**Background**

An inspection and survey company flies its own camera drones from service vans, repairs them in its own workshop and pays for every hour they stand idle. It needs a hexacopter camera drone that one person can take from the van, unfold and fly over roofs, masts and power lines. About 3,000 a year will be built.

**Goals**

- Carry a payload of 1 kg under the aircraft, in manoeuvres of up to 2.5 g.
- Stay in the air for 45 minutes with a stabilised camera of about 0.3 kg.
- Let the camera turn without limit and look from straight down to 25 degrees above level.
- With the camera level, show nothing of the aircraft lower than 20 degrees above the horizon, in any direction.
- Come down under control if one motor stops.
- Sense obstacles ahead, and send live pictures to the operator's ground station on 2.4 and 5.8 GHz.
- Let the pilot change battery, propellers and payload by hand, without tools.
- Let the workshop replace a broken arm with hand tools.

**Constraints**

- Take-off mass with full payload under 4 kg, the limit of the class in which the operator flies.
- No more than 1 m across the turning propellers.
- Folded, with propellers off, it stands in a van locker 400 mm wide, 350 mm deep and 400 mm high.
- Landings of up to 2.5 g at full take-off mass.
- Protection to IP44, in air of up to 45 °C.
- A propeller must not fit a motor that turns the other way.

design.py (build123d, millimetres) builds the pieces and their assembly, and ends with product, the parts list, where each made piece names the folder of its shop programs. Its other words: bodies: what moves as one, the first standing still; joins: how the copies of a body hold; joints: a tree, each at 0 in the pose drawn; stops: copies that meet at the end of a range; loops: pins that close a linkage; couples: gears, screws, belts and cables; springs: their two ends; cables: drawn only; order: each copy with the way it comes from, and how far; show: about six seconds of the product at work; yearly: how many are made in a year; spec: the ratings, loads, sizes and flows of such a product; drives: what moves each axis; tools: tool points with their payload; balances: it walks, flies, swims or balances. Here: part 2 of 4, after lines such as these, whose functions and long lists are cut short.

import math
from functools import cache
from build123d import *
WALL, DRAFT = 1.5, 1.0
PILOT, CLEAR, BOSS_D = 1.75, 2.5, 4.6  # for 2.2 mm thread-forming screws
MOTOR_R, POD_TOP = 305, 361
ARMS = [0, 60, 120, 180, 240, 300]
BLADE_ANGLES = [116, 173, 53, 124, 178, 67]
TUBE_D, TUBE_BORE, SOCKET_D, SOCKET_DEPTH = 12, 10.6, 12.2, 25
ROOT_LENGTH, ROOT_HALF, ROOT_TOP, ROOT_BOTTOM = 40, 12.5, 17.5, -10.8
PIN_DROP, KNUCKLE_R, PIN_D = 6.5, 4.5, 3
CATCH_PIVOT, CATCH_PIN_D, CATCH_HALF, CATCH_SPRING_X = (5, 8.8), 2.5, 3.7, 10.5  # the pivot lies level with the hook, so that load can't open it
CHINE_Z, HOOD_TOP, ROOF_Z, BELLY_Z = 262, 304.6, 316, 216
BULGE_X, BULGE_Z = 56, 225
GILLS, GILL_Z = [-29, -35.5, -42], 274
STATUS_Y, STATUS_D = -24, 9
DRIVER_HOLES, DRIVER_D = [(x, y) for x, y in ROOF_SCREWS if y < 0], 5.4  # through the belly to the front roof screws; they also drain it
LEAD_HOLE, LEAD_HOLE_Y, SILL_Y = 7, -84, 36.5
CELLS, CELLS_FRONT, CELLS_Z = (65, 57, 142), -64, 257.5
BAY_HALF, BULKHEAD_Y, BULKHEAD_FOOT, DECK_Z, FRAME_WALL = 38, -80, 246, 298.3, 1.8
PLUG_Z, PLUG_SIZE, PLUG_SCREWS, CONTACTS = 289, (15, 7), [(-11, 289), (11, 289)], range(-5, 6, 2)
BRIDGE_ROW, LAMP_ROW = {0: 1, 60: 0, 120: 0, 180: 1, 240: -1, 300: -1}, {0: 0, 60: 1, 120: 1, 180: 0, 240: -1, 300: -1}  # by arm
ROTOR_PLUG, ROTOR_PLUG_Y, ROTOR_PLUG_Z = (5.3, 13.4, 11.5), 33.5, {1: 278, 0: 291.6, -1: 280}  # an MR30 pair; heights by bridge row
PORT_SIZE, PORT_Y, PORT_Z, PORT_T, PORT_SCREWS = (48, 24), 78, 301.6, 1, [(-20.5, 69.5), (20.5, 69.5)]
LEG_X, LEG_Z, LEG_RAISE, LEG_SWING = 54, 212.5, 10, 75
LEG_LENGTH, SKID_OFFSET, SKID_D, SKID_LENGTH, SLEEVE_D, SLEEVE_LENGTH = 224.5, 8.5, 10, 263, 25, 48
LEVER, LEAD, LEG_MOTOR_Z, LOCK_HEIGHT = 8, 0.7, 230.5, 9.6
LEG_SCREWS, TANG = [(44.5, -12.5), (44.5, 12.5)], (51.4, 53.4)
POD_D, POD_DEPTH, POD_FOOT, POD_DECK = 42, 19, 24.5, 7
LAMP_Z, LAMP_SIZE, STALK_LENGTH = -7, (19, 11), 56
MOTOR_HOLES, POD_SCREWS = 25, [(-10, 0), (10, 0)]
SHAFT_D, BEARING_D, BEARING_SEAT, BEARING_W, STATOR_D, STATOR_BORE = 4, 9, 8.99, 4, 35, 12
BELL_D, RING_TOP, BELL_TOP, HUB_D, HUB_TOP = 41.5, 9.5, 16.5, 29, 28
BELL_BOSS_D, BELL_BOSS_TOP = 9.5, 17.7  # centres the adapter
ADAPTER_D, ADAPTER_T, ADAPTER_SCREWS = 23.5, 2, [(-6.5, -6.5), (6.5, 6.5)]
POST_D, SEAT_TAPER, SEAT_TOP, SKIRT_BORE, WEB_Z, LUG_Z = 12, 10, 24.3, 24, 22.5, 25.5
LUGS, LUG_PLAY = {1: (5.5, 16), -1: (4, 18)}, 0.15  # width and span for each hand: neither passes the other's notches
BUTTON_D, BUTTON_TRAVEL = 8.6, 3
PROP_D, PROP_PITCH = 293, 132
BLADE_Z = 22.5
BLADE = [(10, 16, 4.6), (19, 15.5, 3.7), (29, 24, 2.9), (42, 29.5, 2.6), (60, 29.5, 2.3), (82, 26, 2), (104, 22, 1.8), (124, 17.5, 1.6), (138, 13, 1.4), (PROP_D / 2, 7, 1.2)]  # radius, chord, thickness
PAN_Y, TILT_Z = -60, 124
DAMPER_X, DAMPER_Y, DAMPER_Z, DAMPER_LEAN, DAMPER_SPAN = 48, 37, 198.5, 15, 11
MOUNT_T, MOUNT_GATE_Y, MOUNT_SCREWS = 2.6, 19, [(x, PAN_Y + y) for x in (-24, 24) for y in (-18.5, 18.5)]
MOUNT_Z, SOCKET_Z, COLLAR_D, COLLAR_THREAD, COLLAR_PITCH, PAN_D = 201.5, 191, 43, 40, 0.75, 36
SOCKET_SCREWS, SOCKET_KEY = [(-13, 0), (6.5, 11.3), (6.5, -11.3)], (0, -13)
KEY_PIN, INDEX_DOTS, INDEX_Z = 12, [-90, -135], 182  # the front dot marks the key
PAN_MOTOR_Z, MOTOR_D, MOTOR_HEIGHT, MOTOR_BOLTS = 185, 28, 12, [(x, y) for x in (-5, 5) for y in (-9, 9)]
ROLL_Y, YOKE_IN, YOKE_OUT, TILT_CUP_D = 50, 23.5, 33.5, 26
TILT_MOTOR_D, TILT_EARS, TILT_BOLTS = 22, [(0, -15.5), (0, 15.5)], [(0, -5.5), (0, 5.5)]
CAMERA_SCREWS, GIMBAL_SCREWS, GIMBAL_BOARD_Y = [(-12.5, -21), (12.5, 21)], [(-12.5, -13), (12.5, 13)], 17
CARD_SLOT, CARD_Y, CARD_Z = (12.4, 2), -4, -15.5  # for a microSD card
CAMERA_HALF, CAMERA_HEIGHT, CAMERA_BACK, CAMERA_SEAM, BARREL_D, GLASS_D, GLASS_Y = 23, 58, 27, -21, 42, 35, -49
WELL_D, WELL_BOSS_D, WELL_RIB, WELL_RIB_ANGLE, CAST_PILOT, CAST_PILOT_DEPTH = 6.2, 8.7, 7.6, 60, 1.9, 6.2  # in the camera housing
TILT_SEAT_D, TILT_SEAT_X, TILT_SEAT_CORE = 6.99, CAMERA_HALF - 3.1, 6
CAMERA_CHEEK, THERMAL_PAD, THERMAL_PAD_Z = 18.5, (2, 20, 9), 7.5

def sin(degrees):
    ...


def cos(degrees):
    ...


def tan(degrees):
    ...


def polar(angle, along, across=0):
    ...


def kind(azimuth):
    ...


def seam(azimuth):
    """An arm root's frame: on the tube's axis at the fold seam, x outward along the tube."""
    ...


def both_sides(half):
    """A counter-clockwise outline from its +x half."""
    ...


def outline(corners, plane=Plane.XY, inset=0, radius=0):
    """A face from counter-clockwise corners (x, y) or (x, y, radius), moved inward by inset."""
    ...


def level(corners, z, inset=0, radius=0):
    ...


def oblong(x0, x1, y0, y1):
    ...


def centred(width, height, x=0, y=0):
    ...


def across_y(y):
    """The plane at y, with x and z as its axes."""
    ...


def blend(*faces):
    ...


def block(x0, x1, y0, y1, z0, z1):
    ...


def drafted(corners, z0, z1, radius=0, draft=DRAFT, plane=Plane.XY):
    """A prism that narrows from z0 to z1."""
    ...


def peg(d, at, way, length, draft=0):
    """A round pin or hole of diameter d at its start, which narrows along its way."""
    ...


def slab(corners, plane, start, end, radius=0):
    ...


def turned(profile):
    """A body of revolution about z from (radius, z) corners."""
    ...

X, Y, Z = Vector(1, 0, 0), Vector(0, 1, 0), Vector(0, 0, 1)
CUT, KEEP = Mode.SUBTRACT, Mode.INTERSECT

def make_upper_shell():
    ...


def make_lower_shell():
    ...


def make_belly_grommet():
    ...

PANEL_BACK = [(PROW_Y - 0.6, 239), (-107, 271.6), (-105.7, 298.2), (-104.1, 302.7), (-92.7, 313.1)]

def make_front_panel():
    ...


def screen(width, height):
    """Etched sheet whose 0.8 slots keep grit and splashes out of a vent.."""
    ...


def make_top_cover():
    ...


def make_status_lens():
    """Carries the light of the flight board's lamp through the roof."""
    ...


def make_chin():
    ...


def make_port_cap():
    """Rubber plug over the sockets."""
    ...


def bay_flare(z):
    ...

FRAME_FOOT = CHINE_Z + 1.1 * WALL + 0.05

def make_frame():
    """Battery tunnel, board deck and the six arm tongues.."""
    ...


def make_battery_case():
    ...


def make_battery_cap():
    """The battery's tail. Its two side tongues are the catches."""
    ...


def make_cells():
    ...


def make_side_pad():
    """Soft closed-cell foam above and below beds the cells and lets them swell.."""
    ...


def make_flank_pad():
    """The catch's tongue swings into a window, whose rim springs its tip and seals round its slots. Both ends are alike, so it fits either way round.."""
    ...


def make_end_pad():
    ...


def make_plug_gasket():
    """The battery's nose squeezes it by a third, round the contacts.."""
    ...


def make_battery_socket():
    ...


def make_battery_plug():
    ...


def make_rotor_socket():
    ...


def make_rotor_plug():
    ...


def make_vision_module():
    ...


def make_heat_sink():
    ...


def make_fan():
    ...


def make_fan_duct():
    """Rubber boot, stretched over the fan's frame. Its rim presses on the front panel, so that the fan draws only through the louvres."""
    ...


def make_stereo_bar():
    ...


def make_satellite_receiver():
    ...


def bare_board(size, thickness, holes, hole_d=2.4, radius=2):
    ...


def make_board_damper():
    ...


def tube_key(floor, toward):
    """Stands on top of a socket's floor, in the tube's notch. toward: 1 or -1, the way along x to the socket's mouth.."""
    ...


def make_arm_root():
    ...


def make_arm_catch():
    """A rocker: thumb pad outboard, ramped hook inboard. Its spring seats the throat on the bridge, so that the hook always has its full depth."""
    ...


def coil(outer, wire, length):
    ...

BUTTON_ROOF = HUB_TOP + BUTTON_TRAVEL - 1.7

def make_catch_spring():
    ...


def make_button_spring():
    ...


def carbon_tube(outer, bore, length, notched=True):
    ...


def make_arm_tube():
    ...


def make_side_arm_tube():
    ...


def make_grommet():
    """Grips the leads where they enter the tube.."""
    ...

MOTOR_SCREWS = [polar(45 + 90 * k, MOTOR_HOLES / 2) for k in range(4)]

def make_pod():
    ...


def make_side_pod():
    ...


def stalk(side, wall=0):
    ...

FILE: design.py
def pod_cover(stalk_side=0):
    with BuildPart() as cover:
        add(turned([(0, -POD_FOOT), (17, -POD_FOOT), (19.3, -POD_FOOT + 1.4), (POD_D / 2 - 0.15, -POD_DEPTH - 0.8), (POD_D / 2 - 0.15, -POD_DEPTH), (19.15, -POD_DEPTH), (19.05, 1.5 - POD_DEPTH), (0, 1.5 - POD_DEPTH)]))
        if stalk_side:
            add(stalk(stalk_side).intersect(peg(POD_D - 0.5, -POD_DEPTH * Z, -Z, 80, 0.6)))
        add(turned([(0, WALL - POD_FOOT), (16.5, WALL - POD_FOOT), (17.8, -21), (18, 2 - POD_DEPTH), (0, 2 - POD_DEPTH)]), mode=CUT)
        if stalk_side:
            add(stalk(stalk_side, 1.3).intersect(peg(35.7, -POD_DEPTH * Z, -Z, 80, 0.6)), mode=CUT)
        for x, y in POD_SCREWS:
            add(peg(7.4, (x, y, 0.5 - POD_FOOT), Z, 3.2, 3))
            add([peg(4.8, (x, y, -POD_FOOT), Z, 2.2, 3), peg(CLEAR, (x, y, -POD_FOOT), Z, 5)], mode=CUT)
        add(peg(2, (0, 0, -POD_FOOT), Z, 3), mode=CUT)  # drain
        if stalk_side:
            add(peg(2, (-7.8, stalk_side * 12.8, -POD_FOOT - STALK_LENGTH), Z, 2), mode=CUT)  # drains the stalk
    return cover.part


def make_pod_cover():
    return pod_cover()


def make_left_stalk():
    return pod_cover(-1)


def make_right_stalk():
    return pod_cover(1)


def make_antenna():
    with BuildPart() as antenna:
        Box(9, 1, 58, align=(Align.CENTER, Align.CENTER, Align.MIN))
        Box(9, 4, 2, align=(Align.CENTER, Align.CENTER, Align.MIN))
    return antenna.part


LAMP_BACK, LAMP_BOARD = 17.2, (16.6, 8.6, 0.8)


def make_lamp_lens():
    width, height = LAMP_SIZE
    with BuildPart() as lens:
        add(slab(centred(width, height, 0, LAMP_Z), Plane.YZ, 15, 24, 2))
        add(peg(POD_D + 3, -15 * Z, Z, 16), mode=KEEP)
        add(peg(POD_D + 0.04, -15 * Z, Z, 16), mode=CUT)
        add(drafted(centred(width - 2.05, height - 2.05, 0, LAMP_Z), 21.5, LAMP_BACK, 1, 0.6, Plane.YZ).intersect(peg(POD_D + 1, -15 * Z, Z, 16)))
        add(drafted(centred(width - 4.3, height - 4.3, 0, LAMP_Z), LAMP_BACK, 22, 0.5, DRAFT, Plane.YZ).intersect(peg(POD_D + 0.2, -15 * Z, Z, 16)), mode=CUT)
    return lens.part


def make_lamp_board():
    with BuildPart() as board:
        with BuildSketch():
            RectangleRounded(*LAMP_BOARD[:2], 1)
        extrude(amount=LAMP_BOARD[2])
    return board.part


BASE_D, BASE_TOP, FLANGE_TOP, STATOR_Z, STATOR_H, BELL_ROOF = 32, 12, -3, 0.5, 8, 13.5
SHIM = (5, 0.5, 0.5)  # outside, wall, thickness: it keeps the clip off the standing bearing ring
CLIP_Z = -POD_DECK - SHIM[2]
RING_BORE, VENT_R, VENT_W, VENT_SPAN, VENT_FLOOR, VENTS = 39.3, 17.3, 4, 14, 11.3, 9
MAGNET_W, MAGNET_SEAT = 6, 38.3  # the ring is thicker behind the magnets, where it carries their flux


def make_motor_base():
    seat, post = BEARING_SEAT / 2, STATOR_BORE / 2 - 0.02
    with BuildPart() as base:
        add(turned([(seat + 0.3, -POD_DECK), (BASE_D / 2, -POD_DECK), (BASE_D / 2, FLANGE_TOP), (7, FLANGE_TOP), (7, STATOR_Z), (post, STATOR_Z), (post, BASE_TOP - 0.3), (post - 0.3, BASE_TOP),
                    (seat + 0.3, BASE_TOP), (seat, BASE_TOP - 0.3), (seat, BASE_TOP - BEARING_W), (3.9, BASE_TOP - BEARING_W), (3.9, BEARING_W - POD_DECK), (seat, BEARING_W - POD_DECK), (seat, 0.3 - POD_DECK)]))
        with Locations(*MOTOR_SCREWS):
            Hole(1.5)
    return base.part


def make_stator():
    with BuildPart() as stator:
        with BuildSketch(Plane.XY.offset(STATOR_Z)):
            Circle(STATOR_D / 2)
            Circle(STATOR_D / 2 - 1.1, mode=CUT)
            with PolarLocations(STATOR_D / 2, 12, 15):
                Rectangle(4, 1.8, mode=CUT)
            with PolarLocations(12, 12):
                Rectangle(9.6, 2.4)
            Circle(8.2)
            Circle(STATOR_BORE / 2, mode=CUT)
        extrude(amount=STATOR_H)
        with Locations((0, 0, STATOR_Z + STATOR_H / 2)), PolarLocations(12.4, 12):
            Box(6.6, 4.5, STATOR_H + 4)
    return stator.part


def make_magnet_ring():
    with BuildPart() as ring:
        with BuildSketch(Plane.XY.offset(STATOR_Z)):  # fourteen magnets
            Circle(BELL_D / 2)
            Circle(MAGNET_SEAT / 2, mode=CUT)
            with PolarLocations(18.9, 14):
                Rectangle(2.2, MAGNET_W)
        extrude(amount=STATOR_H - 0.1)
        with BuildSketch(Plane.XY.offset(STATOR_Z)):
            Circle(BELL_D / 2)
            Circle(RING_BORE / 2, mode=CUT)
        extrude(amount=RING_TOP - STATOR_Z)
    return ring.part


def make_bell():
    spigot, low, boss = RING_BORE / 2 - 0.02, STATOR_Z + STATOR_H, BELL_BOSS_D / 2
    with BuildPart() as bell:
        add(turned([(SHAFT_D / 2, BELL_ROOF), (14.5, BELL_ROOF), (18.4, 10.5), (18.4, low), (spigot, low), (spigot, RING_TOP), (BELL_D / 2, RING_TOP), (BELL_D / 2, 10.5), (15.5, BELL_TOP),
                    (boss, BELL_TOP), (boss, BELL_BOSS_TOP - 0.3), (boss - 0.3, BELL_BOSS_TOP), (SHAFT_D / 2, BELL_BOSS_TOP)]))
        for k in range(VENTS):
            with BuildSketch(Plane.XY.offset(VENT_FLOOR)):
                SlotArc(Edge.make_circle(VENT_R, start_angle=360 / VENTS * k - VENT_SPAN / 2, end_angle=360 / VENTS * k + VENT_SPAN / 2), VENT_W)
        extrude(amount=6, dir=Z, mode=CUT)
        with Locations(*((x, y, BELL_TOP) for x, y in ADAPTER_SCREWS)):
            Hole(1)
    return bell.part


def make_motor_shaft():
    r, clip = SHAFT_D / 2, CLIP_Z
    with BuildPart() as shaft:
        add(turned([(0, clip - 2), (r - 0.3, clip - 2), (r, clip - 1.7), (r, clip - 0.65), (1.6, clip - 0.65), (1.6, clip), (r, clip), (r, BASE_TOP), (2.75, BASE_TOP), (2.75, BELL_ROOF),
                    (r + 0.015, BELL_ROOF), (r + 0.015, BELL_BOSS_TOP - 0.3), (r - 0.285, BELL_BOSS_TOP), (0, BELL_BOSS_TOP)]))
    return shaft.part


FLANGE_Z, WING_Z, WING_TOP = BELL_TOP + ADAPTER_T, WEB_Z + 0.3, LUG_Z - 0.3


def seat_radius(z):
    """The cone on the adapter's post and in the hub, which centres the propeller."""
    return POST_D / 2 + 0.05 + (SEAT_TOP - z) * tan(SEAT_TAPER)


def adapter_windows(hand):
    """Room under the two lugs for the core that forms them, and the slot for the button's wings."""
    width, span = LUGS[hand]
    under_lugs = drafted(centred(width + 0.3, span + 0.5), BELL_TOP, LUG_Z, draft=0.6).cut(peg(POST_D - 0.1, LUG_Z * Z, -Z, LUG_Z - BELL_TOP, 0.6))
    return [under_lugs, drafted(centred(span + 0.6, width + 0.5), BELL_TOP, WING_TOP, draft=0.6)]


def adapter(hand):
    """Two lugs hold the propeller on its cone and drive it; the button's wings rise between them."""
    (width, span), post, boss, cone_foot = LUGS[hand], POST_D / 2, BELL_BOSS_D / 2, WEB_Z - 1
    lug = both_sides([(width / 2 - 0.8, LUG_Z), (width / 2, LUG_Z + 0.3), (width / 2, HUB_TOP)])
    with BuildPart() as part:
        add(turned([(0, BELL_TOP), (ADAPTER_D / 2, BELL_TOP), (ADAPTER_D / 2 - 0.05, FLANGE_Z), (seat_radius(cone_foot) + 0.1, FLANGE_Z), (seat_radius(cone_foot), cone_foot), (seat_radius(SEAT_TOP), SEAT_TOP),
                    (post - 0.05, LUG_Z), (post - 0.1, HUB_TOP - 0.4), (post - 0.5, HUB_TOP), (0, HUB_TOP)]))
        add(adapter_windows(hand), mode=CUT)
        add(slab(lug, Plane.XZ, -span / 2, span / 2).intersect(peg(span, LUG_Z * Z, Z, HUB_TOP - LUG_Z)))
        add(turned([(0, BELL_TOP), (boss + 0.3, BELL_TOP), (boss, BELL_TOP + 0.3), (boss, BELL_BOSS_TOP + 0.2), (BUTTON_D / 2 + 0.28, BELL_BOSS_TOP + 0.4), (BUTTON_D / 2 + 0.16, HUB_TOP), (0, HUB_TOP)]), mode=CUT)
        add([peg(2.2, (x, y, BELL_TOP), Z, ADAPTER_T) for x, y in ADAPTER_SCREWS], mode=CUT)
    return part.part


def make_adapter_a():
    return adapter(1)


def make_adapter_b():
    return adapter(-1)


def button(hand):
    (width, span), top, foot = LUGS[hand], HUB_TOP + BUTTON_TRAVEL, BELL_BOSS_TOP + BUTTON_TRAVEL
    with BuildPart() as part:
        add(turned([(0, BUTTON_ROOF), (3.15, BUTTON_ROOF), (3.25, foot), (BUTTON_D / 2 - 0.05, foot), (BUTTON_D / 2, WING_Z), (BUTTON_D / 2 - 0.08, top - 1.3), (3, top - 0.3), (0, top)]))
        with BuildSketch(Plane.XY.offset(WING_Z)):  # wings
            Circle(span / 2)
            Rectangle(span + 1, width, mode=KEEP)
            Circle(3.6, mode=CUT)
        extrude(amount=WING_TOP - WING_Z)
    return part.part


def make_button_a():
    return button(1)


def make_button_b():
    return button(-1)


def blade_chord(r, chord, hand):
    """Leading and trailing edge of the flat underside, as (r, y, z). hand 1 turns counter-clockwise seen from above."""
    angle = min(math.degrees(math.atan(PROP_PITCH / (2 * math.pi * r))), 27)
    return [Vector(r, hand * share * chord * cos(angle), BLADE_Z + share * chord * sin(angle)) for share in (0.42, -0.58)]


def blade(hand):
    sections = []
    for r, chord, thickness in BLADE:
        nose, tail = blade_chord(r, chord, hand)
        crest = Edge.make_spline([tail + 0.7 * Z, tail + (nose - tail) * 0.62 + thickness * Z, nose + 0.9 * Z], parameters=[0, 0.62, 1])
        sections.append(Wire([Edge.make_line(nose, tail), Edge.make_line(tail, tail + 0.7 * Z), crest, Edge.make_line(nose + 0.9 * Z, nose)]))
    return Solid.make_loft(sections)


def propeller(hand):
    """A web across the hub ties the blades together. The lugs pass its notches and run a quarter turn to a stop, the way that drag turns them."""
    (width, span), r, foot = LUGS[hand], HUB_D / 2, BELL_TOP + 0.1
    with BuildPart() as prop:
        add(turned([(0, foot), (r - 0.08, foot), (r, BLADE_Z), (r - 0.07, HUB_TOP - 0.5), (r - 0.5, HUB_TOP), (0, HUB_TOP)]))
        with PolarLocations(0, 2):
            add(blade(hand))
        add(turned([(0, foot), (SKIRT_BORE / 2 + 0.1, foot), (SKIRT_BORE / 2, WEB_Z - 0.8), (SKIRT_BORE / 2 - 0.8, WEB_Z), (seat_radius(WEB_Z), WEB_Z), (seat_radius(SEAT_TOP), SEAT_TOP),
                    (seat_radius(SEAT_TOP), LUG_Z), (seat_radius(SEAT_TOP) + 0.05, HUB_TOP), (0, HUB_TOP)]), mode=CUT)
        with BuildSketch(Plane.XY.offset(WEB_Z)) as notches:
            Circle(span / 2 + LUG_PLAY)
            Rectangle(span + 1, width + 2 * LUG_PLAY, mode=KEEP)
            fillet(notches.vertices(), 0.4)
        extrude(amount=LUG_Z - WEB_Z, mode=CUT)
        with BuildSketch(Plane.XY.offset(LUG_Z)):  # the lugs' two ways
            with PolarLocations(0, 2), Locations((span / 2 - width / 2, hand * (span / 2 - width / 2 - LUG_PLAY - 0.05))):
                Rectangle(span, span)
            Circle(span / 2 + LUG_PLAY + 0.05, mode=KEEP)
        extrude(amount=HUB_TOP - LUG_Z, mode=CUT)
    return prop.part


def make_propeller_a():
    return propeller(1)


def make_propeller_b():
    return propeller(-1)


# ---- Legs: the housing in the aircraft's frame, the leg along x from its pivot ----

SCREW_X = LEG_X - LEVER
NUT_Z = LEG_Z - LEVER * tan(LEG_SWING / 2)
FORK_ANGLE = 180 + LEG_SWING / 2 - LEG_RAISE
LEG_MOTOR_SCREWS, LEG_MOTOR_LENGTH = [(SCREW_X, -4.5), (SCREW_X, 4.5)], 30  # N20 face
STRUT_SPAN, JOURNAL_D, NUT_D, NUT_HALF = (11, 217), 3.5, 7, 8.3
HUB_R, LOBE_BACK, SLOT_W, MOTOR_SEAT, SCREW_LENGTH = 5, 3, 3.7, LEG_MOTOR_Z - 2.8, 28
JOURNAL_FLAT, NUT_FLAT = 1.25, 3  # from the nut's axis: these flats bear on the lobes and on the rib, 41 MPa in a 3 g landing
THRUST_D, THRUST_T, THRUST_WEB = 5.5, 1.5, 1.1


def make_leg_housing():
    side = [(39, 202), (50, 202), (LEG_X + 4.3, LEG_Z - 3, 4), (LEG_X + 4.5, BULGE_Z), (38.8, BULGE_Z)]
    brow = [(LEG_X + x, LEG_Z + HUB_R / cos(LEG_RAISE) + x * tan(LEG_RAISE)) for x in (LOBE_BACK + 0.09, 9)]
    with BuildPart() as housing:
        add(slab(side, Plane.XZ, -11, 11))
        add(drafted(oblong(30, 70, -10.1, 10.1), BULGE_Z, 201, draft=0.5), mode=KEEP)
        add(slab(oblong(41.7, 49, -16, 16), Plane.XY, BULGE_Z - 2, BULGE_Z, 2.5))
        add(drafted(oblong(38.9, TANG[1] + 0.4, -8.1, 8.1), BULGE_Z, FRAME_FOOT - 0.4, 1, 0.5))  # motor sleeve and tang
        add(drafted(oblong(TANG[0] - 0.5, TANG[1] + 0.05, -5.65, 5.65), FRAME_FOOT - 1, 268.5, draft=0.55))
        add(drafted(centred(10.85, 12.85, SCREW_X), 269, LEG_MOTOR_Z, draft=0.52), mode=CUT)
        with BuildPart(mode=CUT):
            add(drafted(oblong(40.7, 62, -7.1, 7.1), 201, BULGE_Z - 1, draft=0.5))
            add(drafted(centred(7.8, 13.2, SCREW_X), BULGE_Z - 2, MOTOR_SEAT, draft=0.5))
            add(drafted(centred(JOURNAL_D + 0.6, 2 * NUT_HALF + 0.7, SCREW_X), 201, LEG_Z + LOCK_HEIGHT + JOURNAL_D / 2, draft=0.5))  # guides for the nut
            add(drafted(oblong(39, SCREW_X - NUT_FLAT, -3.3, 3.3), MOTOR_SEAT, 201, draft=0.5), mode=CUT)  # the rib behind the nut takes the landing load
            add(slab([*brow, (LEG_X + 9, BULGE_Z), (LEG_X + LOBE_BACK + 0.02, BULGE_Z)], Plane.XZ, -8, 8), mode=CUT)  # this wall stops the leg at both ends
        add([peg(1.8, (x, y, MOTOR_SEAT), Z, 3) for x, y in LEG_MOTOR_SCREWS] + [peg(4.3, (SCREW_X, 0, MOTOR_SEAT), Z, 3)], mode=CUT)
        add(peg(THRUST_D + 0.4, (SCREW_X, 0, MOTOR_SEAT + THRUST_WEB), Z, 3), mode=CUT)
        add([peg(CLEAR, (x, y, 222), Z, 4) for x, y in LEG_SCREWS], mode=CUT)
        add(peg(PIN_D, (LEG_X, -12, LEG_Z), Y, 24), mode=CUT)
    return housing.part


def make_leg_motor():
    with BuildPart() as motor:  # N20 gearmotor with its encoder
        Box(10, 12, 9, align=(Align.CENTER, Align.CENTER, Align.MIN))
        add(peg(12, 9 * Z, Z, 15).intersect(block(-5, 5, -7, 7, 9, 24)))
        add(block(-5, 5, -6, 6, 24, LEG_MOTOR_LENGTH))
        add([peg(1.6, (0, y, 0), Z, 3.5) for _, y in LEG_MOTOR_SCREWS] + [peg(3.05, (0, 0, 0), Z, 5)], mode=CUT)
    return motor.part


def make_leg_screw():
    with BuildPart() as screw:  # the gearmotor's M4 shaft
        add(turned([(0, -SCREW_LENGTH), (1.6, -SCREW_LENGTH), (2, 0.4 - SCREW_LENGTH), (2, -0.1), (1.5, -0.1), (1.5, 4.9), (0, 4.9)]))
    return screw.part


def make_leg_nut():
    with BuildPart() as nut:
        half = [(JOURNAL_D / 2 - 0.3, NUT_HALF), (JOURNAL_D / 2, NUT_HALF - 0.3), (JOURNAL_D / 2, 3.5), (NUT_D / 2, 3.5)]
        add(turned([(0, -NUT_HALF), *((r, -z) for r, z in half), *reversed(half), (0, NUT_HALF)]))
        add([block(JOURNAL_FLAT, 4, -4, 4, *sorted((end * 3.5, end * 9))) for end in (-1, 1)] + [block(-4, -NUT_FLAT, -4, 4, -4, 4)], mode=CUT)
        add(peg(4, -5 * Y, Y, 10), mode=CUT)
    return nut.part


def make_thrust_collar():
    """One on each side of the housing's web: they keep the screw's thrust off the gearbox.."""
    return coil(THRUST_D, THRUST_D / 2 - 2, THRUST_T)


def make_trunnion():
    """The nut swings the leg by the slot. With the leg down it runs on up the lobe's flat, so that landings load the housing and not the screw."""
    start, flat = STRUT_SPAN[0], JOURNAL_FLAT + 0.05 - LEVER
    lobe = [(LOBE_BACK, 0), (LOBE_BACK, 9.5), (0.5, 11.2), (flat, 11.2), (flat, 3), (0, 0)]  # as it stands with the leg down
    prong = [(0, 0), (11.6, 0), (11.6, 4.3), (4, 6), (0, HUB_R - 0.1)]  # along the slot
    with BuildPart() as trunnion:
        with BuildSketch(Plane.XZ.offset(3.8)):
            Circle(HUB_R)
            Polygon(*oblong(0, start - 1, -HUB_R, HUB_R), align=None)
            Polygon(*(polar(LEG_SWING - LEG_RAISE, *corner) for corner in lobe), align=None)
            Polygon(*(polar(FORK_ANGLE, *corner) for corner in prong), align=None)
            with Locations(polar(FORK_ANGLE, LEVER + 4)):
                SlotOverall(8.5 + SLOT_W, SLOT_W, rotation=FORK_ANGLE, mode=CUT)
            Circle(PIN_D / 2 + 0.08, mode=CUT)
        extrude(amount=2.9)
        mirror(about=Plane.XZ)
        add(peg(16.6, (start - 2.5) * X, X, 23.5, 1.5))
        add([peg(SOCKET_D, start * X, X, 22), peg(SOCKET_D + 1, (start + 21) * X, -X, 0.6, 45)], mode=CUT)
        add(tube_key(start, 1))
    return trunnion.part


def make_strut():
    return carbon_tube(TUBE_D, TUBE_D - 2, STRUT_SPAN[1] - STRUT_SPAN[0])


def make_skid():
    return carbon_tube(SKID_D, SKID_D - 2, SKID_LENGTH - 10, notched=False)


def make_tee():
    end, spur = STRUT_SPAN[1], both_sides([(6, -20, 3), (15, 4, 0)])
    with BuildPart() as tee:
        add(peg(16.3, (LEG_LENGTH, 0, 0), -X, LEG_LENGTH - end + 20.5, DRAFT))
        add(slab([(216.5, -20), (230, -20), (230, 4), (LEG_LENGTH + 1, 4)], Plane.XZ, -16, 16), mode=CUT)
        add(peg(13.6, (LEG_LENGTH, -17, SKID_OFFSET), Y, 34))
        with BuildPart():  # the spur that faces the ground
            add(slab([(215, -20), (218, -20), (LEG_LENGTH + 2.5, 4), (LEG_LENGTH - 0.5, 4)], Plane.XZ, -16, 16))
            add(slab(spur, Plane.YZ, 210, 230), mode=KEEP)
        with BuildPart():  # and its rim
            add(slab([(210.5, -20), (215.5, -20), (LEG_LENGTH, 4), (LEG_LENGTH - 5, 4)], Plane.XZ, -16, 16))
            add(blend(outline(spur, Plane.YZ.offset(225)), outline(spur, Plane.YZ.offset(210), 0.2)), mode=KEEP)
            add(drafted(both_sides([(4.6, -18.2, 1.5), (13.7, 6, 0)]), 210, 225, plane=Plane.YZ), mode=CUT)
        add([peg(SOCKET_D, end * X, -X, 22), peg(8.6, (end, 0, -1.2), X, 4.4, 5), peg(SOCKET_D + 1, (end - 20.5) * X, X, 0.6, 45)], mode=CUT)
        add(tube_key(end, -1))
        add(peg(SKID_D + 0.2, (LEG_LENGTH, -18, SKID_OFFSET), Y, 36), mode=CUT)
    return tee.part


def make_sleeve():
    with BuildPart() as sleeve:
        Cylinder(SLEEVE_D / 2, SLEEVE_LENGTH, align=(Align.CENTER, Align.CENTER, Align.MIN))
        fillet(sleeve.edges().filter_by(GeomType.CIRCLE), 2)
        add(peg(SKID_D - 1, (0, 0, 0), Z, SLEEVE_LENGTH - 5), mode=CUT)
    return sleeve.part

# ---- Mount and gimbal: about the pan axis ----

DAMPER_R, DAMPER_ANGLE = math.hypot(DAMPER_X, DAMPER_Y), math.degrees(math.atan2(DAMPER_Y, DAMPER_X))
DAMPER_ANGLES = [DAMPER_ANGLE, 180 - DAMPER_ANGLE, 180 + DAMPER_ANGLE, -DAMPER_ANGLE]
DAMPER_NECK, DAMPER_BORE, DAMPER_LIP, DAMPER_SAG = 8.4, 6.4, 1.2, 2.5
DAMPER_GRIP, MOUNT_PAD = MOUNT_T / 2 * cos(DAMPER_LEAN), 0.6


def mount_profile(upper):
    """The middle line of a frame's arm as (radius, z): level, then sloping down through the damper's seat."""
    r, z = DAMPER_R + upper * DAMPER_SPAN * sin(DAMPER_LEAN), DAMPER_Z + upper * DAMPER_SPAN * cos(DAMPER_LEAN)
    flat = BELLY_Z - MOUNT_T / 2 if upper else MOUNT_Z + MOUNT_T / 2
    return r, [(0, flat), (r - (flat - z) / tan(DAMPER_LEAN), flat), (r + 12, z - 12 * tan(DAMPER_LEAN))]


def mount_arm(upper):
    r, line = mount_profile(upper)
    with BuildPart() as arm:
        with BuildSketch(Plane.XY.offset(190)):
            Polygon((19, -5.5), (r, -3.8), (r, 3.8), (19, 5.5), align=None)
            with Locations((r, 0)):
                Circle(7.6)
                Circle(DAMPER_NECK / 2 + 0.2, mode=CUT)
        extrude(amount=30)
        add(slab([(x, z - MOUNT_T / 2) for x, z in line] + [(x, z + MOUNT_T / 2) for x, z in reversed(line)], Plane.XZ, -10, 10), mode=KEEP)
    return arm.part


def make_upper_mount():
    with BuildPart() as mount:
        add([Rot(0, 0, angle) * mount_arm(True) for angle in DAMPER_ANGLES])
        with BuildSketch(Plane.XY.offset(BELLY_Z - MOUNT_T)):
            RectangleRounded(56, 45, 5)
        extrude(amount=MOUNT_T)
        add([slab(centred(38, 30), Plane.XY, 210, 217, 5), block(-7, 7, -25, -10, 210, 217)], mode=CUT)
        for x, y in MOUNT_SCREWS:
            add(peg(5.4, (x, y - PAN_Y, BELLY_Z - MOUNT_T), -Z, MOUNT_PAD, 10))
            add(peg(CLEAR, (x, y - PAN_Y, 210), Z, 7), mode=CUT)
        add([peg(DRIVER_D, (x, y - PAN_Y, 210), Z, 7) for x, y in DRIVER_HOLES], mode=CUT)
    return mount.part


def make_lower_mount():
    with BuildPart() as mount:
        add([Rot(0, 0, angle) * mount_arm(False) for angle in DAMPER_ANGLES])
        with BuildSketch(Plane.XY.offset(MOUNT_Z)):
            Circle(21.5)
            Circle(8, mode=CUT)
            with Locations(*SOCKET_SCREWS):
                Circle(1.4, mode=CUT)
        extrude(amount=MOUNT_T)
    return mount.part


def make_damper():
    """A hollow ball in 40 Shore A, about 1.4 N/mm: on four of them the gimbal swings at 20 Hz, against 76 Hz of the rotors in hover."""
    grip, middle, bore, neck = DAMPER_GRIP, DAMPER_SPAN / 2, DAMPER_BORE / 2, DAMPER_NECK / 2
    half = [(5.2, middle - 0.5), (4.7, middle - 1.2), (bore, grip + 1.3), (bore, -grip - DAMPER_LIP), (5.7, -grip - DAMPER_LIP), (6.2, -grip - 0.6), (6.2, -grip), (neck, -grip), (neck, grip),
            (5.6, grip), (5.6, grip + 0.7), (4.4, grip + 1), (5.5, middle - 1.9), (6.2, middle - 0.8)]
    with BuildPart() as damper:
        add(turned([*half, *((r, DAMPER_SPAN - z) for r, z in reversed(half))]))
    return damper.part


SAFETY_CAP_Z = -DAMPER_GRIP - DAMPER_LIP - DAMPER_SAG


def make_safety_pin():
    """Held in the damper's upper neck alone. Shank and cap hang clear, and catch the gimbal if a damper tears."""
    head, neck, plug = DAMPER_SPAN + DAMPER_GRIP + DAMPER_LIP, DAMPER_SPAN - DAMPER_GRIP, DAMPER_BORE / 2 + 0.1
    with BuildPart() as pin:
        add(turned([(0, SAFETY_CAP_Z - 1.2), (1.4, SAFETY_CAP_Z - 1.2), (1.4, neck - 1), (plug, neck), (plug, head), (5.5, head), (5.5, head + 1), (0, head + 1)]))
    return pin.part


def make_safety_cap():
    with BuildPart() as cap:
        add(turned([(1.4, SAFETY_CAP_Z - 1.2), (6, SAFETY_CAP_Z - 1.2), (6, SAFETY_CAP_Z), (1.4, SAFETY_CAP_Z)]))
    return cap.part


SOCKET_BORE, SOCKET_ROOF, SPIGOT_TOP, PAN_FOOT, COLLAR_FOOT, COLLAR_TOP = 34, 198, 194, 176.5, 186.5, 198.5
COLLAR_THREAD_TOP = 195  # the thread catches 4 mm before home, the key pin 5.5 mm


def make_socket():
    r = COLLAR_THREAD / 2
    with BuildPart() as socket:
        add(turned([(SOCKET_BORE / 2 + 0.4, SOCKET_Z), (r - 0.5, SOCKET_Z), (r, SOCKET_Z + 0.5), (r, 197.5), (r - 0.7, 197.5), (r - 0.7, 199.5), (21, 199.5), (21, MOUNT_Z), (7, MOUNT_Z),
                    (7, SOCKET_ROOF), (SOCKET_BORE / 2, SOCKET_ROOF), (SOCKET_BORE / 2, SOCKET_Z + 0.4)]))
        with Locations(*((x, y, MOUNT_Z) for x, y in SOCKET_SCREWS)):
            Hole(1.25, MOUNT_Z - SOCKET_ROOF)
        with Locations((*SOCKET_KEY, MOUNT_Z)):
            Hole(1, MOUNT_Z - SOCKET_ROOF)
    return socket.part


def make_payload_contacts():
    with BuildPart() as contacts:
        add(turned([(0, SOCKET_ROOF - 1.5), (15.5, SOCKET_ROOF - 1.5), (15.5, SOCKET_ROOF), (6.97, SOCKET_ROOF), (6.97, MOUNT_Z), (0, MOUNT_Z)]))
        with Locations((*SOCKET_KEY, SOCKET_ROOF)):
            Hole(1.05, 1.5)
        with Locations((0, 0, SOCKET_ROOF - 2.25)), GridLocations(2.5, 5, 6, 2):
            Cylinder(0.5, 1.5)
    return contacts.part


def make_contact_plate():
    with BuildPart() as plate:
        add(turned([(0, SPIGOT_TOP - 1), (14.97, SPIGOT_TOP - 1), (14.97, SPIGOT_TOP), (16.5, SPIGOT_TOP), (16.5, SPIGOT_TOP + 1), (0, SPIGOT_TOP + 1)]))
        with Locations((*SOCKET_KEY, SPIGOT_TOP + 1)):
            Hole(1.15, 2)
    return plate.part


def make_collar():
    r, thread = COLLAR_D / 2, COLLAR_THREAD / 2
    with BuildPart() as collar:
        add(turned([(PAN_D / 2 + 0.2, COLLAR_FOOT), (r - 1, COLLAR_FOOT), (r, COLLAR_FOOT + 1), (r, COLLAR_TOP - 0.4), (r - 0.4, COLLAR_TOP), (thread + 0.2, COLLAR_TOP), (thread + 0.2, COLLAR_THREAD_TOP),
                    (thread, COLLAR_THREAD_TOP), (thread, SOCKET_Z + 0.5), (thread + 0.2, SOCKET_Z + 0.5), (thread + 0.2, SOCKET_Z - 2), (PAN_D / 2 + 0.2, SOCKET_Z - 2)]))
    return collar.part


GRIP_SIZE, GRIP_Z, GRIP_OUT = (12, 7), 193.5, 3


def make_collar_grip():
    """A thumb pad to turn the collar by."""
    with BuildPart() as grip:
        add(drafted(centred(*GRIP_SIZE, 0, GRIP_Z), COLLAR_D / 2 - 1.5, COLLAR_D / 2 + GRIP_OUT, 2.5, 5, Plane.XZ))
        add(peg(COLLAR_D + 0.06, COLLAR_FOOT * Z, Z, COLLAR_TOP - COLLAR_FOOT), mode=CUT)
    return grip.part


PAN_LEAD_X = 11


def make_pan_housing():
    r, spigot = PAN_D / 2, SOCKET_BORE / 2 - 0.05
    with BuildPart() as housing:
        add(turned([(r - 1.5, PAN_FOOT), (r - 0.3, PAN_FOOT), (r, PAN_FOOT + 0.3), (r, SOCKET_Z - 2), (19.2, SOCKET_Z - 2), (19.2, SOCKET_Z), (spigot, SOCKET_Z), (spigot, SPIGOT_TOP - 0.4), (spigot - 0.4, SPIGOT_TOP),
                    (15, SPIGOT_TOP), (15, PAN_MOTOR_Z + 2), (3.5, PAN_MOTOR_Z + 2), (3.5, PAN_MOTOR_Z), (r - 1.5, PAN_MOTOR_Z)]))
        with Locations(*((x, y, PAN_MOTOR_Z + 2) for x, y in MOTOR_BOLTS)):
            Hole(1.1, 2)
        with Locations((PAN_LEAD_X, 0, PAN_MOTOR_Z + 2)):  # for the pan motor's lead
            Hole(1.1, 2)
        add([peg(2.5, (*polar(angle, r), INDEX_Z), (*polar(angle, -1), 0), 0.74, 59) for angle in INDEX_DOTS], mode=CUT)
    return housing.part


def make_gimbal_stator():
    with BuildPart() as stator:  # mounting face on z = 0
        add(turned([(3.5, 0), (MOTOR_D / 2, 0), (MOTOR_D / 2, 4), (12, 4), (12, 7.8), (3.5, 7.8)]))
        add([peg(2, (x, y, 0), Z, 3.6) for x, y in MOTOR_BOLTS], mode=CUT)
    return stator.part


def make_gimbal_rotor():
    with BuildPart() as rotor:
        add(turned([(3.5, 7.85), (12.05, 7.85), (12.05, 4.2), (MOTOR_D / 2, 4.2), (MOTOR_D / 2, MOTOR_HEIGHT), (3.5, MOTOR_HEIGHT)]))
        add([peg(2, (x, y, MOTOR_HEIGHT), -Z, 3.6) for x, y in MOTOR_BOLTS], mode=CUT)
    return rotor.part


def make_slip_ring():
    with BuildPart() as case:
        add(turned([(1.55, -8), (3.47, -8), (3.47, 2), (5.5, 2), (5.5, 3), (0, 3), (0, 0), (1.55, 0)]))
    return case.part


def make_slip_ring_rotor():
    with BuildPart() as rotor:
        add(turned([(0, -MOTOR_HEIGHT), (3.47, -MOTOR_HEIGHT), (3.47, -8.1), (1.5, -8.1), (1.5, -0.1), (0, -0.1)]))
    return rotor.part


YOKE_BACK = ROLL_Y - MOTOR_HEIGHT
PAN_FACE = PAN_MOTOR_Z - MOTOR_HEIGHT - TILT_Z  # from here on, the origin is where roll and tilt cross
BUSH_D, BUSH_Z, ROLL_BUSH_D, YOKE_BUSH_D, TILT_BUSH_D = 3, PAN_FACE - 3, 8, 5, 4  # the cable's bushes
ARM_FRONT, ARM_BACK = [(14, PAN_FACE - 6), (21, PAN_FACE - 6), (44, 19)], [(55, 22), (28, PAN_FACE + 3)]


@cache
def pan_arm_casting():
    with BuildPart() as arm:
        add(slab([*ARM_FRONT, (44, 0), (55, 0), *ARM_BACK, (14, PAN_FACE + 3)], Plane.YZ, -11, 11))
        add(slab([(-10, 13), (10, 13), (8.5, 56), (-8.5, 56)], Plane.XY, -5, 60), mode=KEEP)
        add([peg(PAN_D, (PAN_FACE - 6) * Z, Z, 9), peg(33, 44 * Y, Y, 11, 2)])
        add([peg(PAN_D - 3.4, (PAN_FACE + 3) * Z, -Z, 3, 6), peg(PAN_D - 3.6, (PAN_FACE - 6) * Z, Z, 4, 5)], mode=CUT)
        add([peg(MOTOR_D + 1.8, 44 * Y, Y, ROLL_Y - 44, 4), peg(28.6, 55 * Y, -Y, 55 - ROLL_Y - 2, 6)], mode=CUT)
        add(drafted(centred(3.4, 3.4, 0, 19), -45, 1.5 - YOKE_BACK, 0.5, 1.5, Plane.XZ))  # keeps the unpowered yoke from winding up its leads
        with BuildPart(mode=CUT):  # cable channel
            add(slab([(18.5, PAN_FACE - 4.5), (21.7, PAN_FACE - 4.7), (46, 20), (ROLL_Y + 2, 16.5), (ROLL_Y + 2, 10), (57, 9.5), (57, PAN_FACE + 2), (18.5, PAN_FACE + 0.9)], Plane.YZ, -8, 8))
            add(slab([(-5.4, 13), (5.4, 13), (6.9, 57), (-6.9, 57)], Plane.XY, -5, 60), mode=KEEP)
    return arm.part


def make_pan_arm():
    with BuildPart() as arm:
        add(pan_arm_casting())
        add([peg(2.2, (x, y, PAN_FACE + 1), -Z, 4) for x, y in MOTOR_BOLTS] + [peg(6, (PAN_FACE + 1) * Z, -Z, 4)], mode=CUT)
        add([peg(2.2, (x, ROLL_Y - 1, z), Y, 4) for x, z in MOTOR_BOLTS] + [peg(ROLL_BUSH_D, (ROLL_Y - 1) * Y, Y, 4)], mode=CUT)
        add(peg(BUSH_D, (0, 14, BUSH_Z), Y, 8), mode=CUT)
    return arm.part


def make_arm_cover():
    (y0, z0), (y1, z1) = ARM_BACK
    with BuildPart() as cover:
        add(slab([(y0, -17), (y0 + 1.2, -17), (y0 + 1.2, z0 + 0.5), (y1 + 1.6, z1), (y1, z1), (y0, z0)], Plane.YZ, -17, 17))
        with BuildSketch(across_y(60)):
            Circle(16)
            Polygon((-8.4, 0), (8.4, 0), (8.4, z0), (9.3, z1), (-9.3, z1), (-8.4, z0), align=None)
        extrude(amount=40, mode=KEEP)
    return cover.part


def make_pan_cap():
    with BuildPart() as cap:
        add(turned([(0, -1), (PAN_D / 2 - 0.5, -1), (PAN_D / 2 - 0.1, -0.6), (PAN_D / 2 - 0.1, 0), (16.15, 0), (16.05, 1.2), (15, 1.2), (14.9, 0.2), (0, 0.2)]))
    return cap.part


def yoke_band(half, z):
    """The yoke's plan at height z, half to each side of its middle line."""
    outer = [(28.6 + half, 0, 0), (28.6 + half, 27.5 + 0.4 * half, 3), (21 + 0.4 * half, YOKE_BACK - 3 + half, 3)]
    inner = [(21 - 0.4 * half, YOKE_BACK - 3 - half, 2), (28.6 - half, 27.5 - 0.4 * half, 2), (28.6 - half, 0, 0)]
    return level([*both_sides(outer), *((-x, y, r) for x, y, r in reversed(inner)), *inner], z)


def roll_plate():
    """The thickness of the plate on the roll motor: 2 at its screws, drafted to either side of the cable slot's roof."""
    front, lean = YOKE_BACK - 2, tan(1.1)
    side = [(YOKE_BACK + 3, -15), (YOKE_BACK + 3, 15), (front + 6 * lean, 15), (front - 5.5 * lean, 3.5), (front - 12.5 * lean, 3.5), (front + 6 * lean, -15)]
    return slab(side, Plane.YZ, -16, 16)


def tilt_recess(side):
    return peg(TILT_CUP_D - 3.6, side * YOKE_OUT * X, -side * X, YOKE_OUT - YOKE_IN - 2.5, 4)


def yoke_slot():
    """The cable's way from the roll shaft to the tilt motor, open below.."""
    with BuildPart() as slot:
        add(blend(yoke_band(2, -14), yoke_band(1.1, 3.5)))
        add(drafted(oblong(-40, 3.3, 9.2, 45), -15, 4, draft=2), mode=KEEP)
        add(roll_plate(), mode=CUT)
    return slot.part


@cache
def yoke_casting():
    cheek = [(YOKE_IN + 0.3, 0), (YOKE_IN + 0.65, -14), (40, -14), (40, 14), (YOKE_IN + 0.65, 14)]
    with BuildPart() as yoke:
        add(blend(yoke_band(2.8, -6), yoke_band(3.05, 0), yoke_band(2.8, 6)))
        add(block(-15, 15, YOKE_BACK - 0.5, 45, -10, 10), mode=CUT)
        add(peg(MOTOR_D, YOKE_BACK * Y, -Y, 3).intersect(roll_plate()))
        add(block(-15.5, 15.5, YOKE_BACK - 1, YOKE_BACK - 0.4, -5.9, 5.9))
        for side in (-1, 1):
            with BuildPart():
                add(peg(TILT_CUP_D, side * YOKE_IN * X, side * X, YOKE_OUT - YOKE_IN))
                add(slab([(side * x, z) for x, z in cheek][::side], Plane.XZ, -14, 14), mode=KEEP)
            add(slab(centred(15 if side < 0 else 5.4, 5.4), Plane.YZ, side * YOKE_IN, side * (YOKE_IN + 1), 2.6))  # seats for the tilt motor and bearing
            add(tilt_recess(side), mode=CUT)
        add(yoke_slot(), mode=CUT)
    return yoke.part


def make_yoke():
    with BuildPart() as yoke:
        add(yoke_casting())
        add([peg(2.2, (x, YOKE_BACK + 1, z), -Y, 3.5) for x, z in MOTOR_BOLTS] + [peg(YOKE_BUSH_D, (YOKE_BACK + 1) * Y, -Y, 4.5)], mode=CUT)
        add([peg(2.2, (-YOKE_IN + 1, y, z), -X, 4) for z, y in TILT_BOLTS] + [peg(TILT_BUSH_D, -(YOKE_IN - 1) * X, -X, 4), peg(PIN_D, (YOKE_IN - 1) * X, X, 4)], mode=CUT)
    return yoke.part


def make_tilt_cap():
    with BuildPart() as cap:
        add(turned([(0, -3), (8.5, -3), (10.9, -2.2), (11.1, 0), (12.9, 0), (12.9, 0.7), (12.6, 1), (10, 1), (9.6, -0.8), (8, -1.8), (0, -1.8)]))
    return cap.part


def camera_section(y, inset=0, tuck=0):
    w, h = CAMERA_HALF - 0.3 * tuck, CAMERA_HEIGHT / 2 - tuck
    return outline(both_sides([(w - 8, -h), (w, 10.5 - h), (w, h - 10.5), (w - 8, h)]), across_y(y), inset, 4)


def camera_back(wall=0):
    return blend(camera_section(CAMERA_SEAM, 0.85 * wall), camera_section(13 - 0.4 * wall, wall + 0.35), camera_section(CAMERA_BACK - wall, 0.6 * wall + 0.35, 12.4))


def card_slot():
    return slab(centred(*CARD_SLOT, CARD_Y, CARD_Z), Plane.YZ, CAMERA_HALF - 2.5, CAMERA_HALF + 1, 0.6)


def tilt_motor_core():
    return peg(TILT_MOTOR_D + 0.8, -25 * X, X, 9.5, 2 * DRAFT)


def tilt_seat_core():
    return peg(TILT_SEAT_CORE, 25 * X, -X, 8, 3 * DRAFT)


@cache
def camera_housing_casting():
    with BuildPart() as housing:
        add(camera_back())
        with BuildPart(mode=CUT):
            add(camera_back(WALL))
            for side in (-1, 1):  # thick side walls for the tilt motor, and for its bearing and the thermal pads
                add(drafted(centred(10, 26, side * (CAMERA_CHEEK + 5)), -CAMERA_BACK, -CAMERA_SEAM, plane=Plane.XZ), mode=CUT)
            add(drafted(centred(10, 6.2, 1.6 - CAMERA_HALF), -CAMERA_BACK, -CAMERA_SEAM, plane=Plane.XZ), mode=CUT)  # rib for the motor's screws
            for side, (x, z) in zip((-1, 1), CAMERA_SCREWS):  # the screws' wells, each tied to its corner
                add(peg(WELL_BOSS_D, (x, CAMERA_BACK, z), -Y, CAMERA_BACK - CAMERA_SEAM, DRAFT), mode=CUT)
                add(Pos(x, 0, z) * Rot(0, -WELL_RIB_ANGLE, 0) * drafted(centred(12, WELL_RIB, side * 5), -CAMERA_BACK, -CAMERA_SEAM, plane=Plane.XZ), mode=CUT)
            for x, z in GIMBAL_SCREWS:
                add(peg(BOSS_D + 0.2, (x, CAMERA_BACK, z), -Y, CAMERA_BACK - GIMBAL_BOARD_Y, DRAFT), mode=CUT)
        for x, z in CAMERA_SCREWS:
            add([peg(WELL_D, (x, CAMERA_BACK, z), -Y, CAMERA_BACK - CAMERA_SEAM - 2, DRAFT), peg(CLEAR + 0.2, (x, CAMERA_SEAM + 2, z), -Y, 2, 3 * DRAFT)], mode=CUT)
        add([tilt_motor_core(), slab(centred(36.4, 8), Plane.YZ, -25, -CAMERA_HALF + 1.4, 3.9)], mode=CUT)
        add([card_slot(), tilt_seat_core()], mode=CUT)
    return housing.part


def make_camera_housing():
    """Also the camera's heat sink."""
    with BuildPart() as housing:
        add(camera_housing_casting())
        add([peg(CAST_PILOT, (x, GIMBAL_BOARD_Y, z), Y, CAST_PILOT_DEPTH) for x, z in GIMBAL_SCREWS], mode=CUT)
        add([peg(CAST_PILOT, (-25, y, z), X, 9.5) for z, y in TILT_EARS], mode=CUT)
        add(peg(TILT_SEAT_D, TILT_SEAT_X * X, X, 5), mode=CUT)  # for a 683 bearing
    return housing.part


def make_card_cap():
    """Rubber plug in the card slot.."""
    with BuildPart() as cap:
        add(slab(centred(CARD_SLOT[0] + 0.4, CARD_SLOT[1] + 0.4, CARD_Y, CARD_Z), Plane.YZ, CAMERA_HALF - 1.4, CAMERA_HALF, 0.8))
        add(slab(centred(CARD_SLOT[0] + 3, CARD_SLOT[1] + 1.6, CARD_Y, CARD_Z), Plane.YZ, CAMERA_HALF - 0.1, CAMERA_HALF + 0.9, 1.4))
    return cap.part


LENS_SEAT, LENS_FRONT, PROCESSOR = -34, -35, (-6.5, 17.5, -12, 8.5, -16, 16)


def camera_nose(wall=0):
    w, h = BARREL_D / 2 + 0.3, BARREL_D / 2 + 1.5
    shoulder = outline(both_sides([(w - 12, -h), (w, 13 - h), (w, h - 13), (w - 12, h)]), across_y(CAMERA_SEAM - 12 + wall), 0.7 * wall, 12)
    return blend(camera_section(CAMERA_SEAM, wall), camera_section(CAMERA_SEAM - 6 + 0.4 * wall, wall + 0.1), shoulder)


def make_camera_front():
    with BuildPart() as front:
        add(camera_nose())
        add(Rot(90, 0, 0) * turned([(0, -CAMERA_SEAM + 10), (BARREL_D / 2, -CAMERA_SEAM + 10), (BARREL_D / 2 - 0.4, -GLASS_Y - 3), (BARREL_D / 2 - 2, -GLASS_Y), (0, -GLASS_Y)]))
        add(camera_nose(WALL), mode=CUT)
        add(Rot(90, 0, 0) * turned([(0, 22), (19.45, 22), (19.15, -LENS_SEAT), (18.6, -LENS_SEAT), (18.3, -GLASS_Y - 3.6), (16.3, -GLASS_Y - 3.5), (16.3, -GLASS_Y - 1.8), (GLASS_D / 2 + 0.1, -GLASS_Y - 1.8), (GLASS_D / 2 + 0.1, 1 - GLASS_Y), (0, 1 - GLASS_Y)]), mode=CUT)
        for x, z in CAMERA_SCREWS:
            add(peg(BOSS_D + 0.3, (x, CAMERA_SEAM - 12, z), Y, 12, DRAFT).intersect(camera_nose(WALL / 2)))
            add(peg(PILOT + 0.1, (x, CAMERA_SEAM, z), -Y, 8.2, 0.7), mode=CUT)
    return front.part


def make_lens_glass():
    with BuildPart() as glass:
        Cylinder(GLASS_D / 2, 1.5, align=(Align.CENTER, Align.CENTER, Align.MIN))
    return glass.part


def make_camera_module():
    """Lens, mounting flange, and the sensor and processor round the tilt axis, with the card holder at their side.."""
    with BuildPart() as module:
        add(peg(20, LENS_FRONT * Y, Y, PROCESSOR[2] - LENS_FRONT))
        add(peg(16, LENS_FRONT * Y, Y, 0.8, 50), mode=CUT)
        add(peg(38.2, LENS_SEAT * Y, Y, 1))
        add(block(*PROCESSOR))
        add(slab(centred(CARD_SLOT[0] + 1.6, CARD_SLOT[1] + 1, CARD_Y, CARD_Z), Plane.YZ, 6, CAMERA_HALF - 2.1))
        add(slab(centred(11.4, 1.1, CARD_Y, CARD_Z), Plane.YZ, 7, CAMERA_HALF), mode=CUT)
    return module.part


def make_thermal_pad():
    """Sticks to the processor's side."""
    with BuildPart() as pad:
        Box(*THERMAL_PAD, align=(Align.MIN, Align.CENTER, Align.CENTER))
    return pad.part


WEIGHT_SECTION, WEIGHT_LENGTH = (20, 8), 29
WEIGHT_Y = CAMERA_BACK - WALL - 0.1 - WEIGHT_SECTION[1] / 2  # bonded to the camera's back wall


def make_balance_weight():
    """Brings the camera's centre of mass within 1 mm of the tilt axis."""
    with BuildPart() as weight:
        Box(*WEIGHT_SECTION, WEIGHT_LENGTH)
    return weight.part


def make_tilt_stator():
    with BuildPart() as stator:  # its ears lie on z = 0
        add(turned([(2, -11), (TILT_MOTOR_D / 2, -11), (TILT_MOTOR_D / 2, 1.2), (7.55, 1.2), (7.55, -4), (2, -4)]))
        add(slab(centred(7.6, 36), Plane.XY, 0, 1.2, 3.7).cut(peg(20, -Z, Z, 3)))
        add([peg(CLEAR, (x, y, -1), Z, 3) for x, y in TILT_EARS], mode=CUT)
    return stator.part


def make_tilt_rotor():
    with BuildPart() as rotor:
        add(turned([(2, -3.95), (7.5, -3.95), (7.5, 1.9), (2, 1.9)]))
        add([peg(2, (x, y, 1.9), -Z, 4.5) for x, y in TILT_BOLTS], mode=CUT)
    return rotor.part


GIMBAL_BOARD = (32, 33)


def make_gimbal_board():
    return bare_board(GIMBAL_BOARD, PORT_T, GIMBAL_SCREWS)


# ---- Standard parts ----


@cache
def screw(d, length, head_d, head_h, pointed=False):
    with BuildPart() as part:
        tip = [(0.1 * d, -length), (d / 2, 0.8 * d - length)] if pointed else [(0.38 * d, -length), (d / 2, 0.12 * d - length)]
        add(turned([(0, -length), *tip, (d / 2, 0), (head_d / 2, 0), (head_d / 2, 0.45 * head_h), (0.32 * head_d, head_h), (0, head_h)]))
        with BuildSketch(Plane.XY.offset(head_h)):
            Rectangle(d, d / 4)
            Rectangle(d / 4, d)
        extrude(amount=-head_h / 2, mode=CUT)
    return part.part


def tapping_screw(length):
    return screw(2.2, length, 4.2, 1.8, True)


def knurled_pin(d, length):
    with BuildPart() as pin:  # the knurl's crests stand 0.1 proud; it is drawn at its mean diameter
        add(turned([(0, 0), (0.4 * d, 0), (d / 2, 0.1 * d), (d / 2, length - 2.6), (d / 2 + 0.045, length - 2.4), (d / 2 + 0.045, length - 0.1 * d), (0.4 * d, length), (0, length)]))
    return pin.part


def make_e_clip():
    with BuildPart() as clip:
        with BuildSketch():
            Circle(3.5)
            Circle(1.6, mode=CUT)
            Polygon((0, -1.35), (4, -1.7), (4, 1.7), (0, 1.35), align=None, mode=CUT)
        extrude(amount=0.6)
    return clip.part


# ---- Places ----

# Heights are from the ground with the legs down. With the legs raised, the camera is the lowest point.
BODY = Pos(0, 0, CAMERA_HEIGHT / 2 - TILT_Z)
SIDE_ARMS, CORNER_ARMS = [a for a in ARMS if kind(a) == "side"], [a for a in ARMS if kind(a) == "corner"]
ROOTS = {azimuth: BODY * seam(azimuth) for azimuth in ARMS}
PODS = [BODY * Rot(0, 0, azimuth) * Pos(MOTOR_R, 0, POD_TOP) for azimuth in ARMS]
ROTORS = [BODY * Pos(*polar(azimuth, MOTOR_R), POD_TOP) * Rot(0, 0, angle) for azimuth, angle in zip(ARMS, BLADE_ANGLES)]
SIDES = [BODY, BODY * Rot(0, 0, 180)]
LEGS = [side * Pos(LEG_X, 0, LEG_Z) * Rot(0, -LEG_RAISE, 0) for side in SIDES]
PAN, GIMBAL = BODY * Pos(0, PAN_Y, 0), BODY * Pos(0, PAN_Y, TILT_Z)
DAMPERS = [PAN * Rot(0, 0, angle) * Pos(DAMPER_R, 0, DAMPER_Z) * Rot(0, DAMPER_LEAN, 0) for angle in DAMPER_ANGLES]
GIMBAL_MOTORS = [PAN * Pos(0, 0, PAN_MOTOR_Z) * Rot(0, 180, 0), GIMBAL * Pos(0, ROLL_Y, 0) * Rot(90, 0, 0)]
TILT_MOTOR = GIMBAL * Pos(1.4 - CAMERA_HALF, 0, 0) * Rot(0, -90, 0)
DOWN, FORWARD, BACKWARD, OUTWARD, INWARD = Rot(180, 0, 0), Rot(90, 0, 0), Rot(-90, 0, 0), Rot(0, 90, 0), Rot(0, -90, 0)
LOUVRE_LEAN, SKIRT_LEAN, SKIRT_X = 23.83, 1.61, 51.16  # the inner faces behind louvres and gills
FRONT_SCREEN = BODY * Pos(0, *PANEL_BACK[0]) * Rot(LOUVRE_LEAN - 90, 0, 0) * Pos(0, -20, 0)
GILL_SCREENS = [BODY * Pos(side * SKIRT_X, GILLS[1], GILL_Z) * Rot(0, -side * SKIRT_LEAN, 0) * Rot(0, 0, side * 90) * Rot(-90, 0, 0) for side in (1, -1)]
BEARING_SEATS = [BASE_TOP - BEARING_W, -POD_DECK]
CELLS_MIDDLE = BODY * Pos(0, CELLS_FRONT + CELLS[2] / 2, CELLS_Z)
SIDE_PADS = [CELLS_MIDDLE * Rot(0, angle, 0) * Pos(0, 0, CELLS[1] / 2) for angle in (0, 180)]
FLANK_PADS = [CELLS_MIDDLE * side * Pos(0, 0, CELLS[0] / 2) for side in (OUTWARD, INWARD)]
END_PADS = [CELLS_MIDDLE * end * Pos(0, 0, CELLS[2] / 2) for end in (FORWARD, BACKWARD)]
THRUST_SEATS = [MOTOR_SEAT + THRUST_WEB + 0.05, MOTOR_SEAT - THRUST_T - 0.05]


def rotor_plug_place(azimuth):
    """On the frame's side wall, z toward the arm."""
    out, row = math.copysign(1, cos(azimuth)), BRIDGE_ROW[azimuth]
    wall = Pos(out * (BAY_HALF + 2.2), -ROTOR_PLUG_Y if row < 0 else ROTOR_PLUG_Y, CHINE_Z) * Rot(0, -out * 0.6, 0)
    return BODY * wall * Pos(out * (ROTOR_PLUG[0] / 2 + 0.05), 0, ROTOR_PLUG_Z[row] - CHINE_Z) * (FORWARD if row else BACKWARD)


ROTOR_PLUGS = [rotor_plug_place(azimuth) for azimuth in ARMS]

if __name__ == "__main__":
    root, catch, catch_spring, lens, lamp_board = make_arm_root(), make_arm_catch(), make_catch_spring(), make_lamp_lens(), make_lamp_board()
    arm_tube, side_tube, corner_pod, side_pod, cover, antenna = make_arm_tube(), make_side_arm_tube(), make_pod(), make_side_pod(), make_pod_cover(), make_antenna()
    base, stator, ring, bell, shaft, clip = make_motor_base(), make_stator(), make_magnet_ring(), make_bell(), make_motor_shaft(), make_e_clip()
    adapter_a, adapter_b, button_a, button_b = make_adapter_a(), make_adapter_b(), make_button_a(), make_button_b()
    button_spring, prop_a, prop_b, shim, thrust_collar = make_button_spring(), make_propeller_a(), make_propeller_b(), coil(*SHIM), make_thrust_collar()
    side_pad, flank_pad, end_pad, rotor_socket, rotor_plug = make_side_pad(), make_flank_pad(), make_end_pad(), make_rotor_socket(), make_rotor_plug()
    leg_housing, leg_motor, leg_screw, leg_nut, trunnion = make_leg_housing(), make_leg_motor(), make_leg_screw(), make_leg_nut(), make_trunnion()
    strut, tee, skid, sleeve, board_damper = make_strut(), make_tee(), make_skid(), make_sleeve(), make_board_damper()
    damper, safety_pin, safety_cap, gimbal_stator, gimbal_rotor, tilt_cap = make_damper(), make_safety_pin(), make_safety_cap(), make_gimbal_stator(), make_gimbal_rotor(), make_tilt_cap()
    outer_ring, inner_ring = coil(BEARING_D, 1.55, BEARING_W), coil(5.6, 0.8, BEARING_W)
    port_screw, short, long = tapping_screw(6), tapping_screw(6.5), tapping_screw(9.5)
    m1_6, m2x5, m2x6, m2_5, m3 = screw(1.6, 5, 3.2, 1.3), screw(2, 5, 4, 1.6), screw(2, 6, 4, 1.6), screw(2.5, 6, 5, 2.1), screw(3, 6, 5.7, 1.65)
    hinge_pin, catch_pin, leg_pin = knurled_pin(PIN_D, 24), knurled_pin(CATCH_PIN_D, 22), knurled_pin(PIN_D, 20)
    tube_start, grommet, gill_screen, thermal_pad = Pos(ROOT_LENGTH - SOCKET_DEPTH, 0, 0) * OUTWARD, make_grommet(), screen(19, 14), make_thermal_pad()

    assembly = Compound(children=[
        BODY * make_frame(),  # Frame-1
        BODY * make_upper_shell(),  # Upper shell-1
        BODY * make_lower_shell(),  # Lower shell-1
        BODY * make_top_cover(),  # Top cover-1
        BODY * Pos(0, STATUS_Y, ROOF_Z + WALL) * make_status_lens(),  # Status lens-1
        BODY * Pos(0, LEAD_HOLE_Y, BELLY_Z) * make_belly_grommet(),  # Belly grommet-1
        BODY * make_front_panel(),  # Front panel-1
        FRONT_SCREEN * screen(29.8, 30),  # Front screen-1
        *[place * gill_screen for place in GILL_SCREENS],  # Gill screen
        BODY * make_chin(),  # Chin-1
        BODY * make_port_cap(),  # Port cap-1
        BODY * make_stereo_bar(),  # Stereo camera-1
        BODY * make_satellite_receiver(),  # Satellite receiver-1
        BODY * make_vision_module(),  # Vision module-1
        BODY * make_heat_sink(),  # Heat sink-1
        BODY * make_fan(),  # Fan-1
        BODY * make_fan_duct(),  # Fan duct-1
        BODY * make_battery_plug(),  # Battery plug-1

        BODY * Pos(0, BULKHEAD_Y - bay_flare(PLUG_Z), PLUG_Z) * Rot(-0.6, 0, 0) * BACKWARD * make_plug_gasket(),  # Plug gasket-1
        BODY * make_battery_case(),  # Battery case-1
        BODY * make_battery_cap(),  # Battery cap-1
        BODY * make_cells(),  # Cell pack-1
        *[place * side_pad for place in SIDE_PADS],  # Side pad
        *[place * flank_pad for place in FLANK_PADS],  # Flank pad
        *[place * end_pad for place in END_PADS],  # End pad
        BODY * make_battery_socket(),  # Battery socket-1
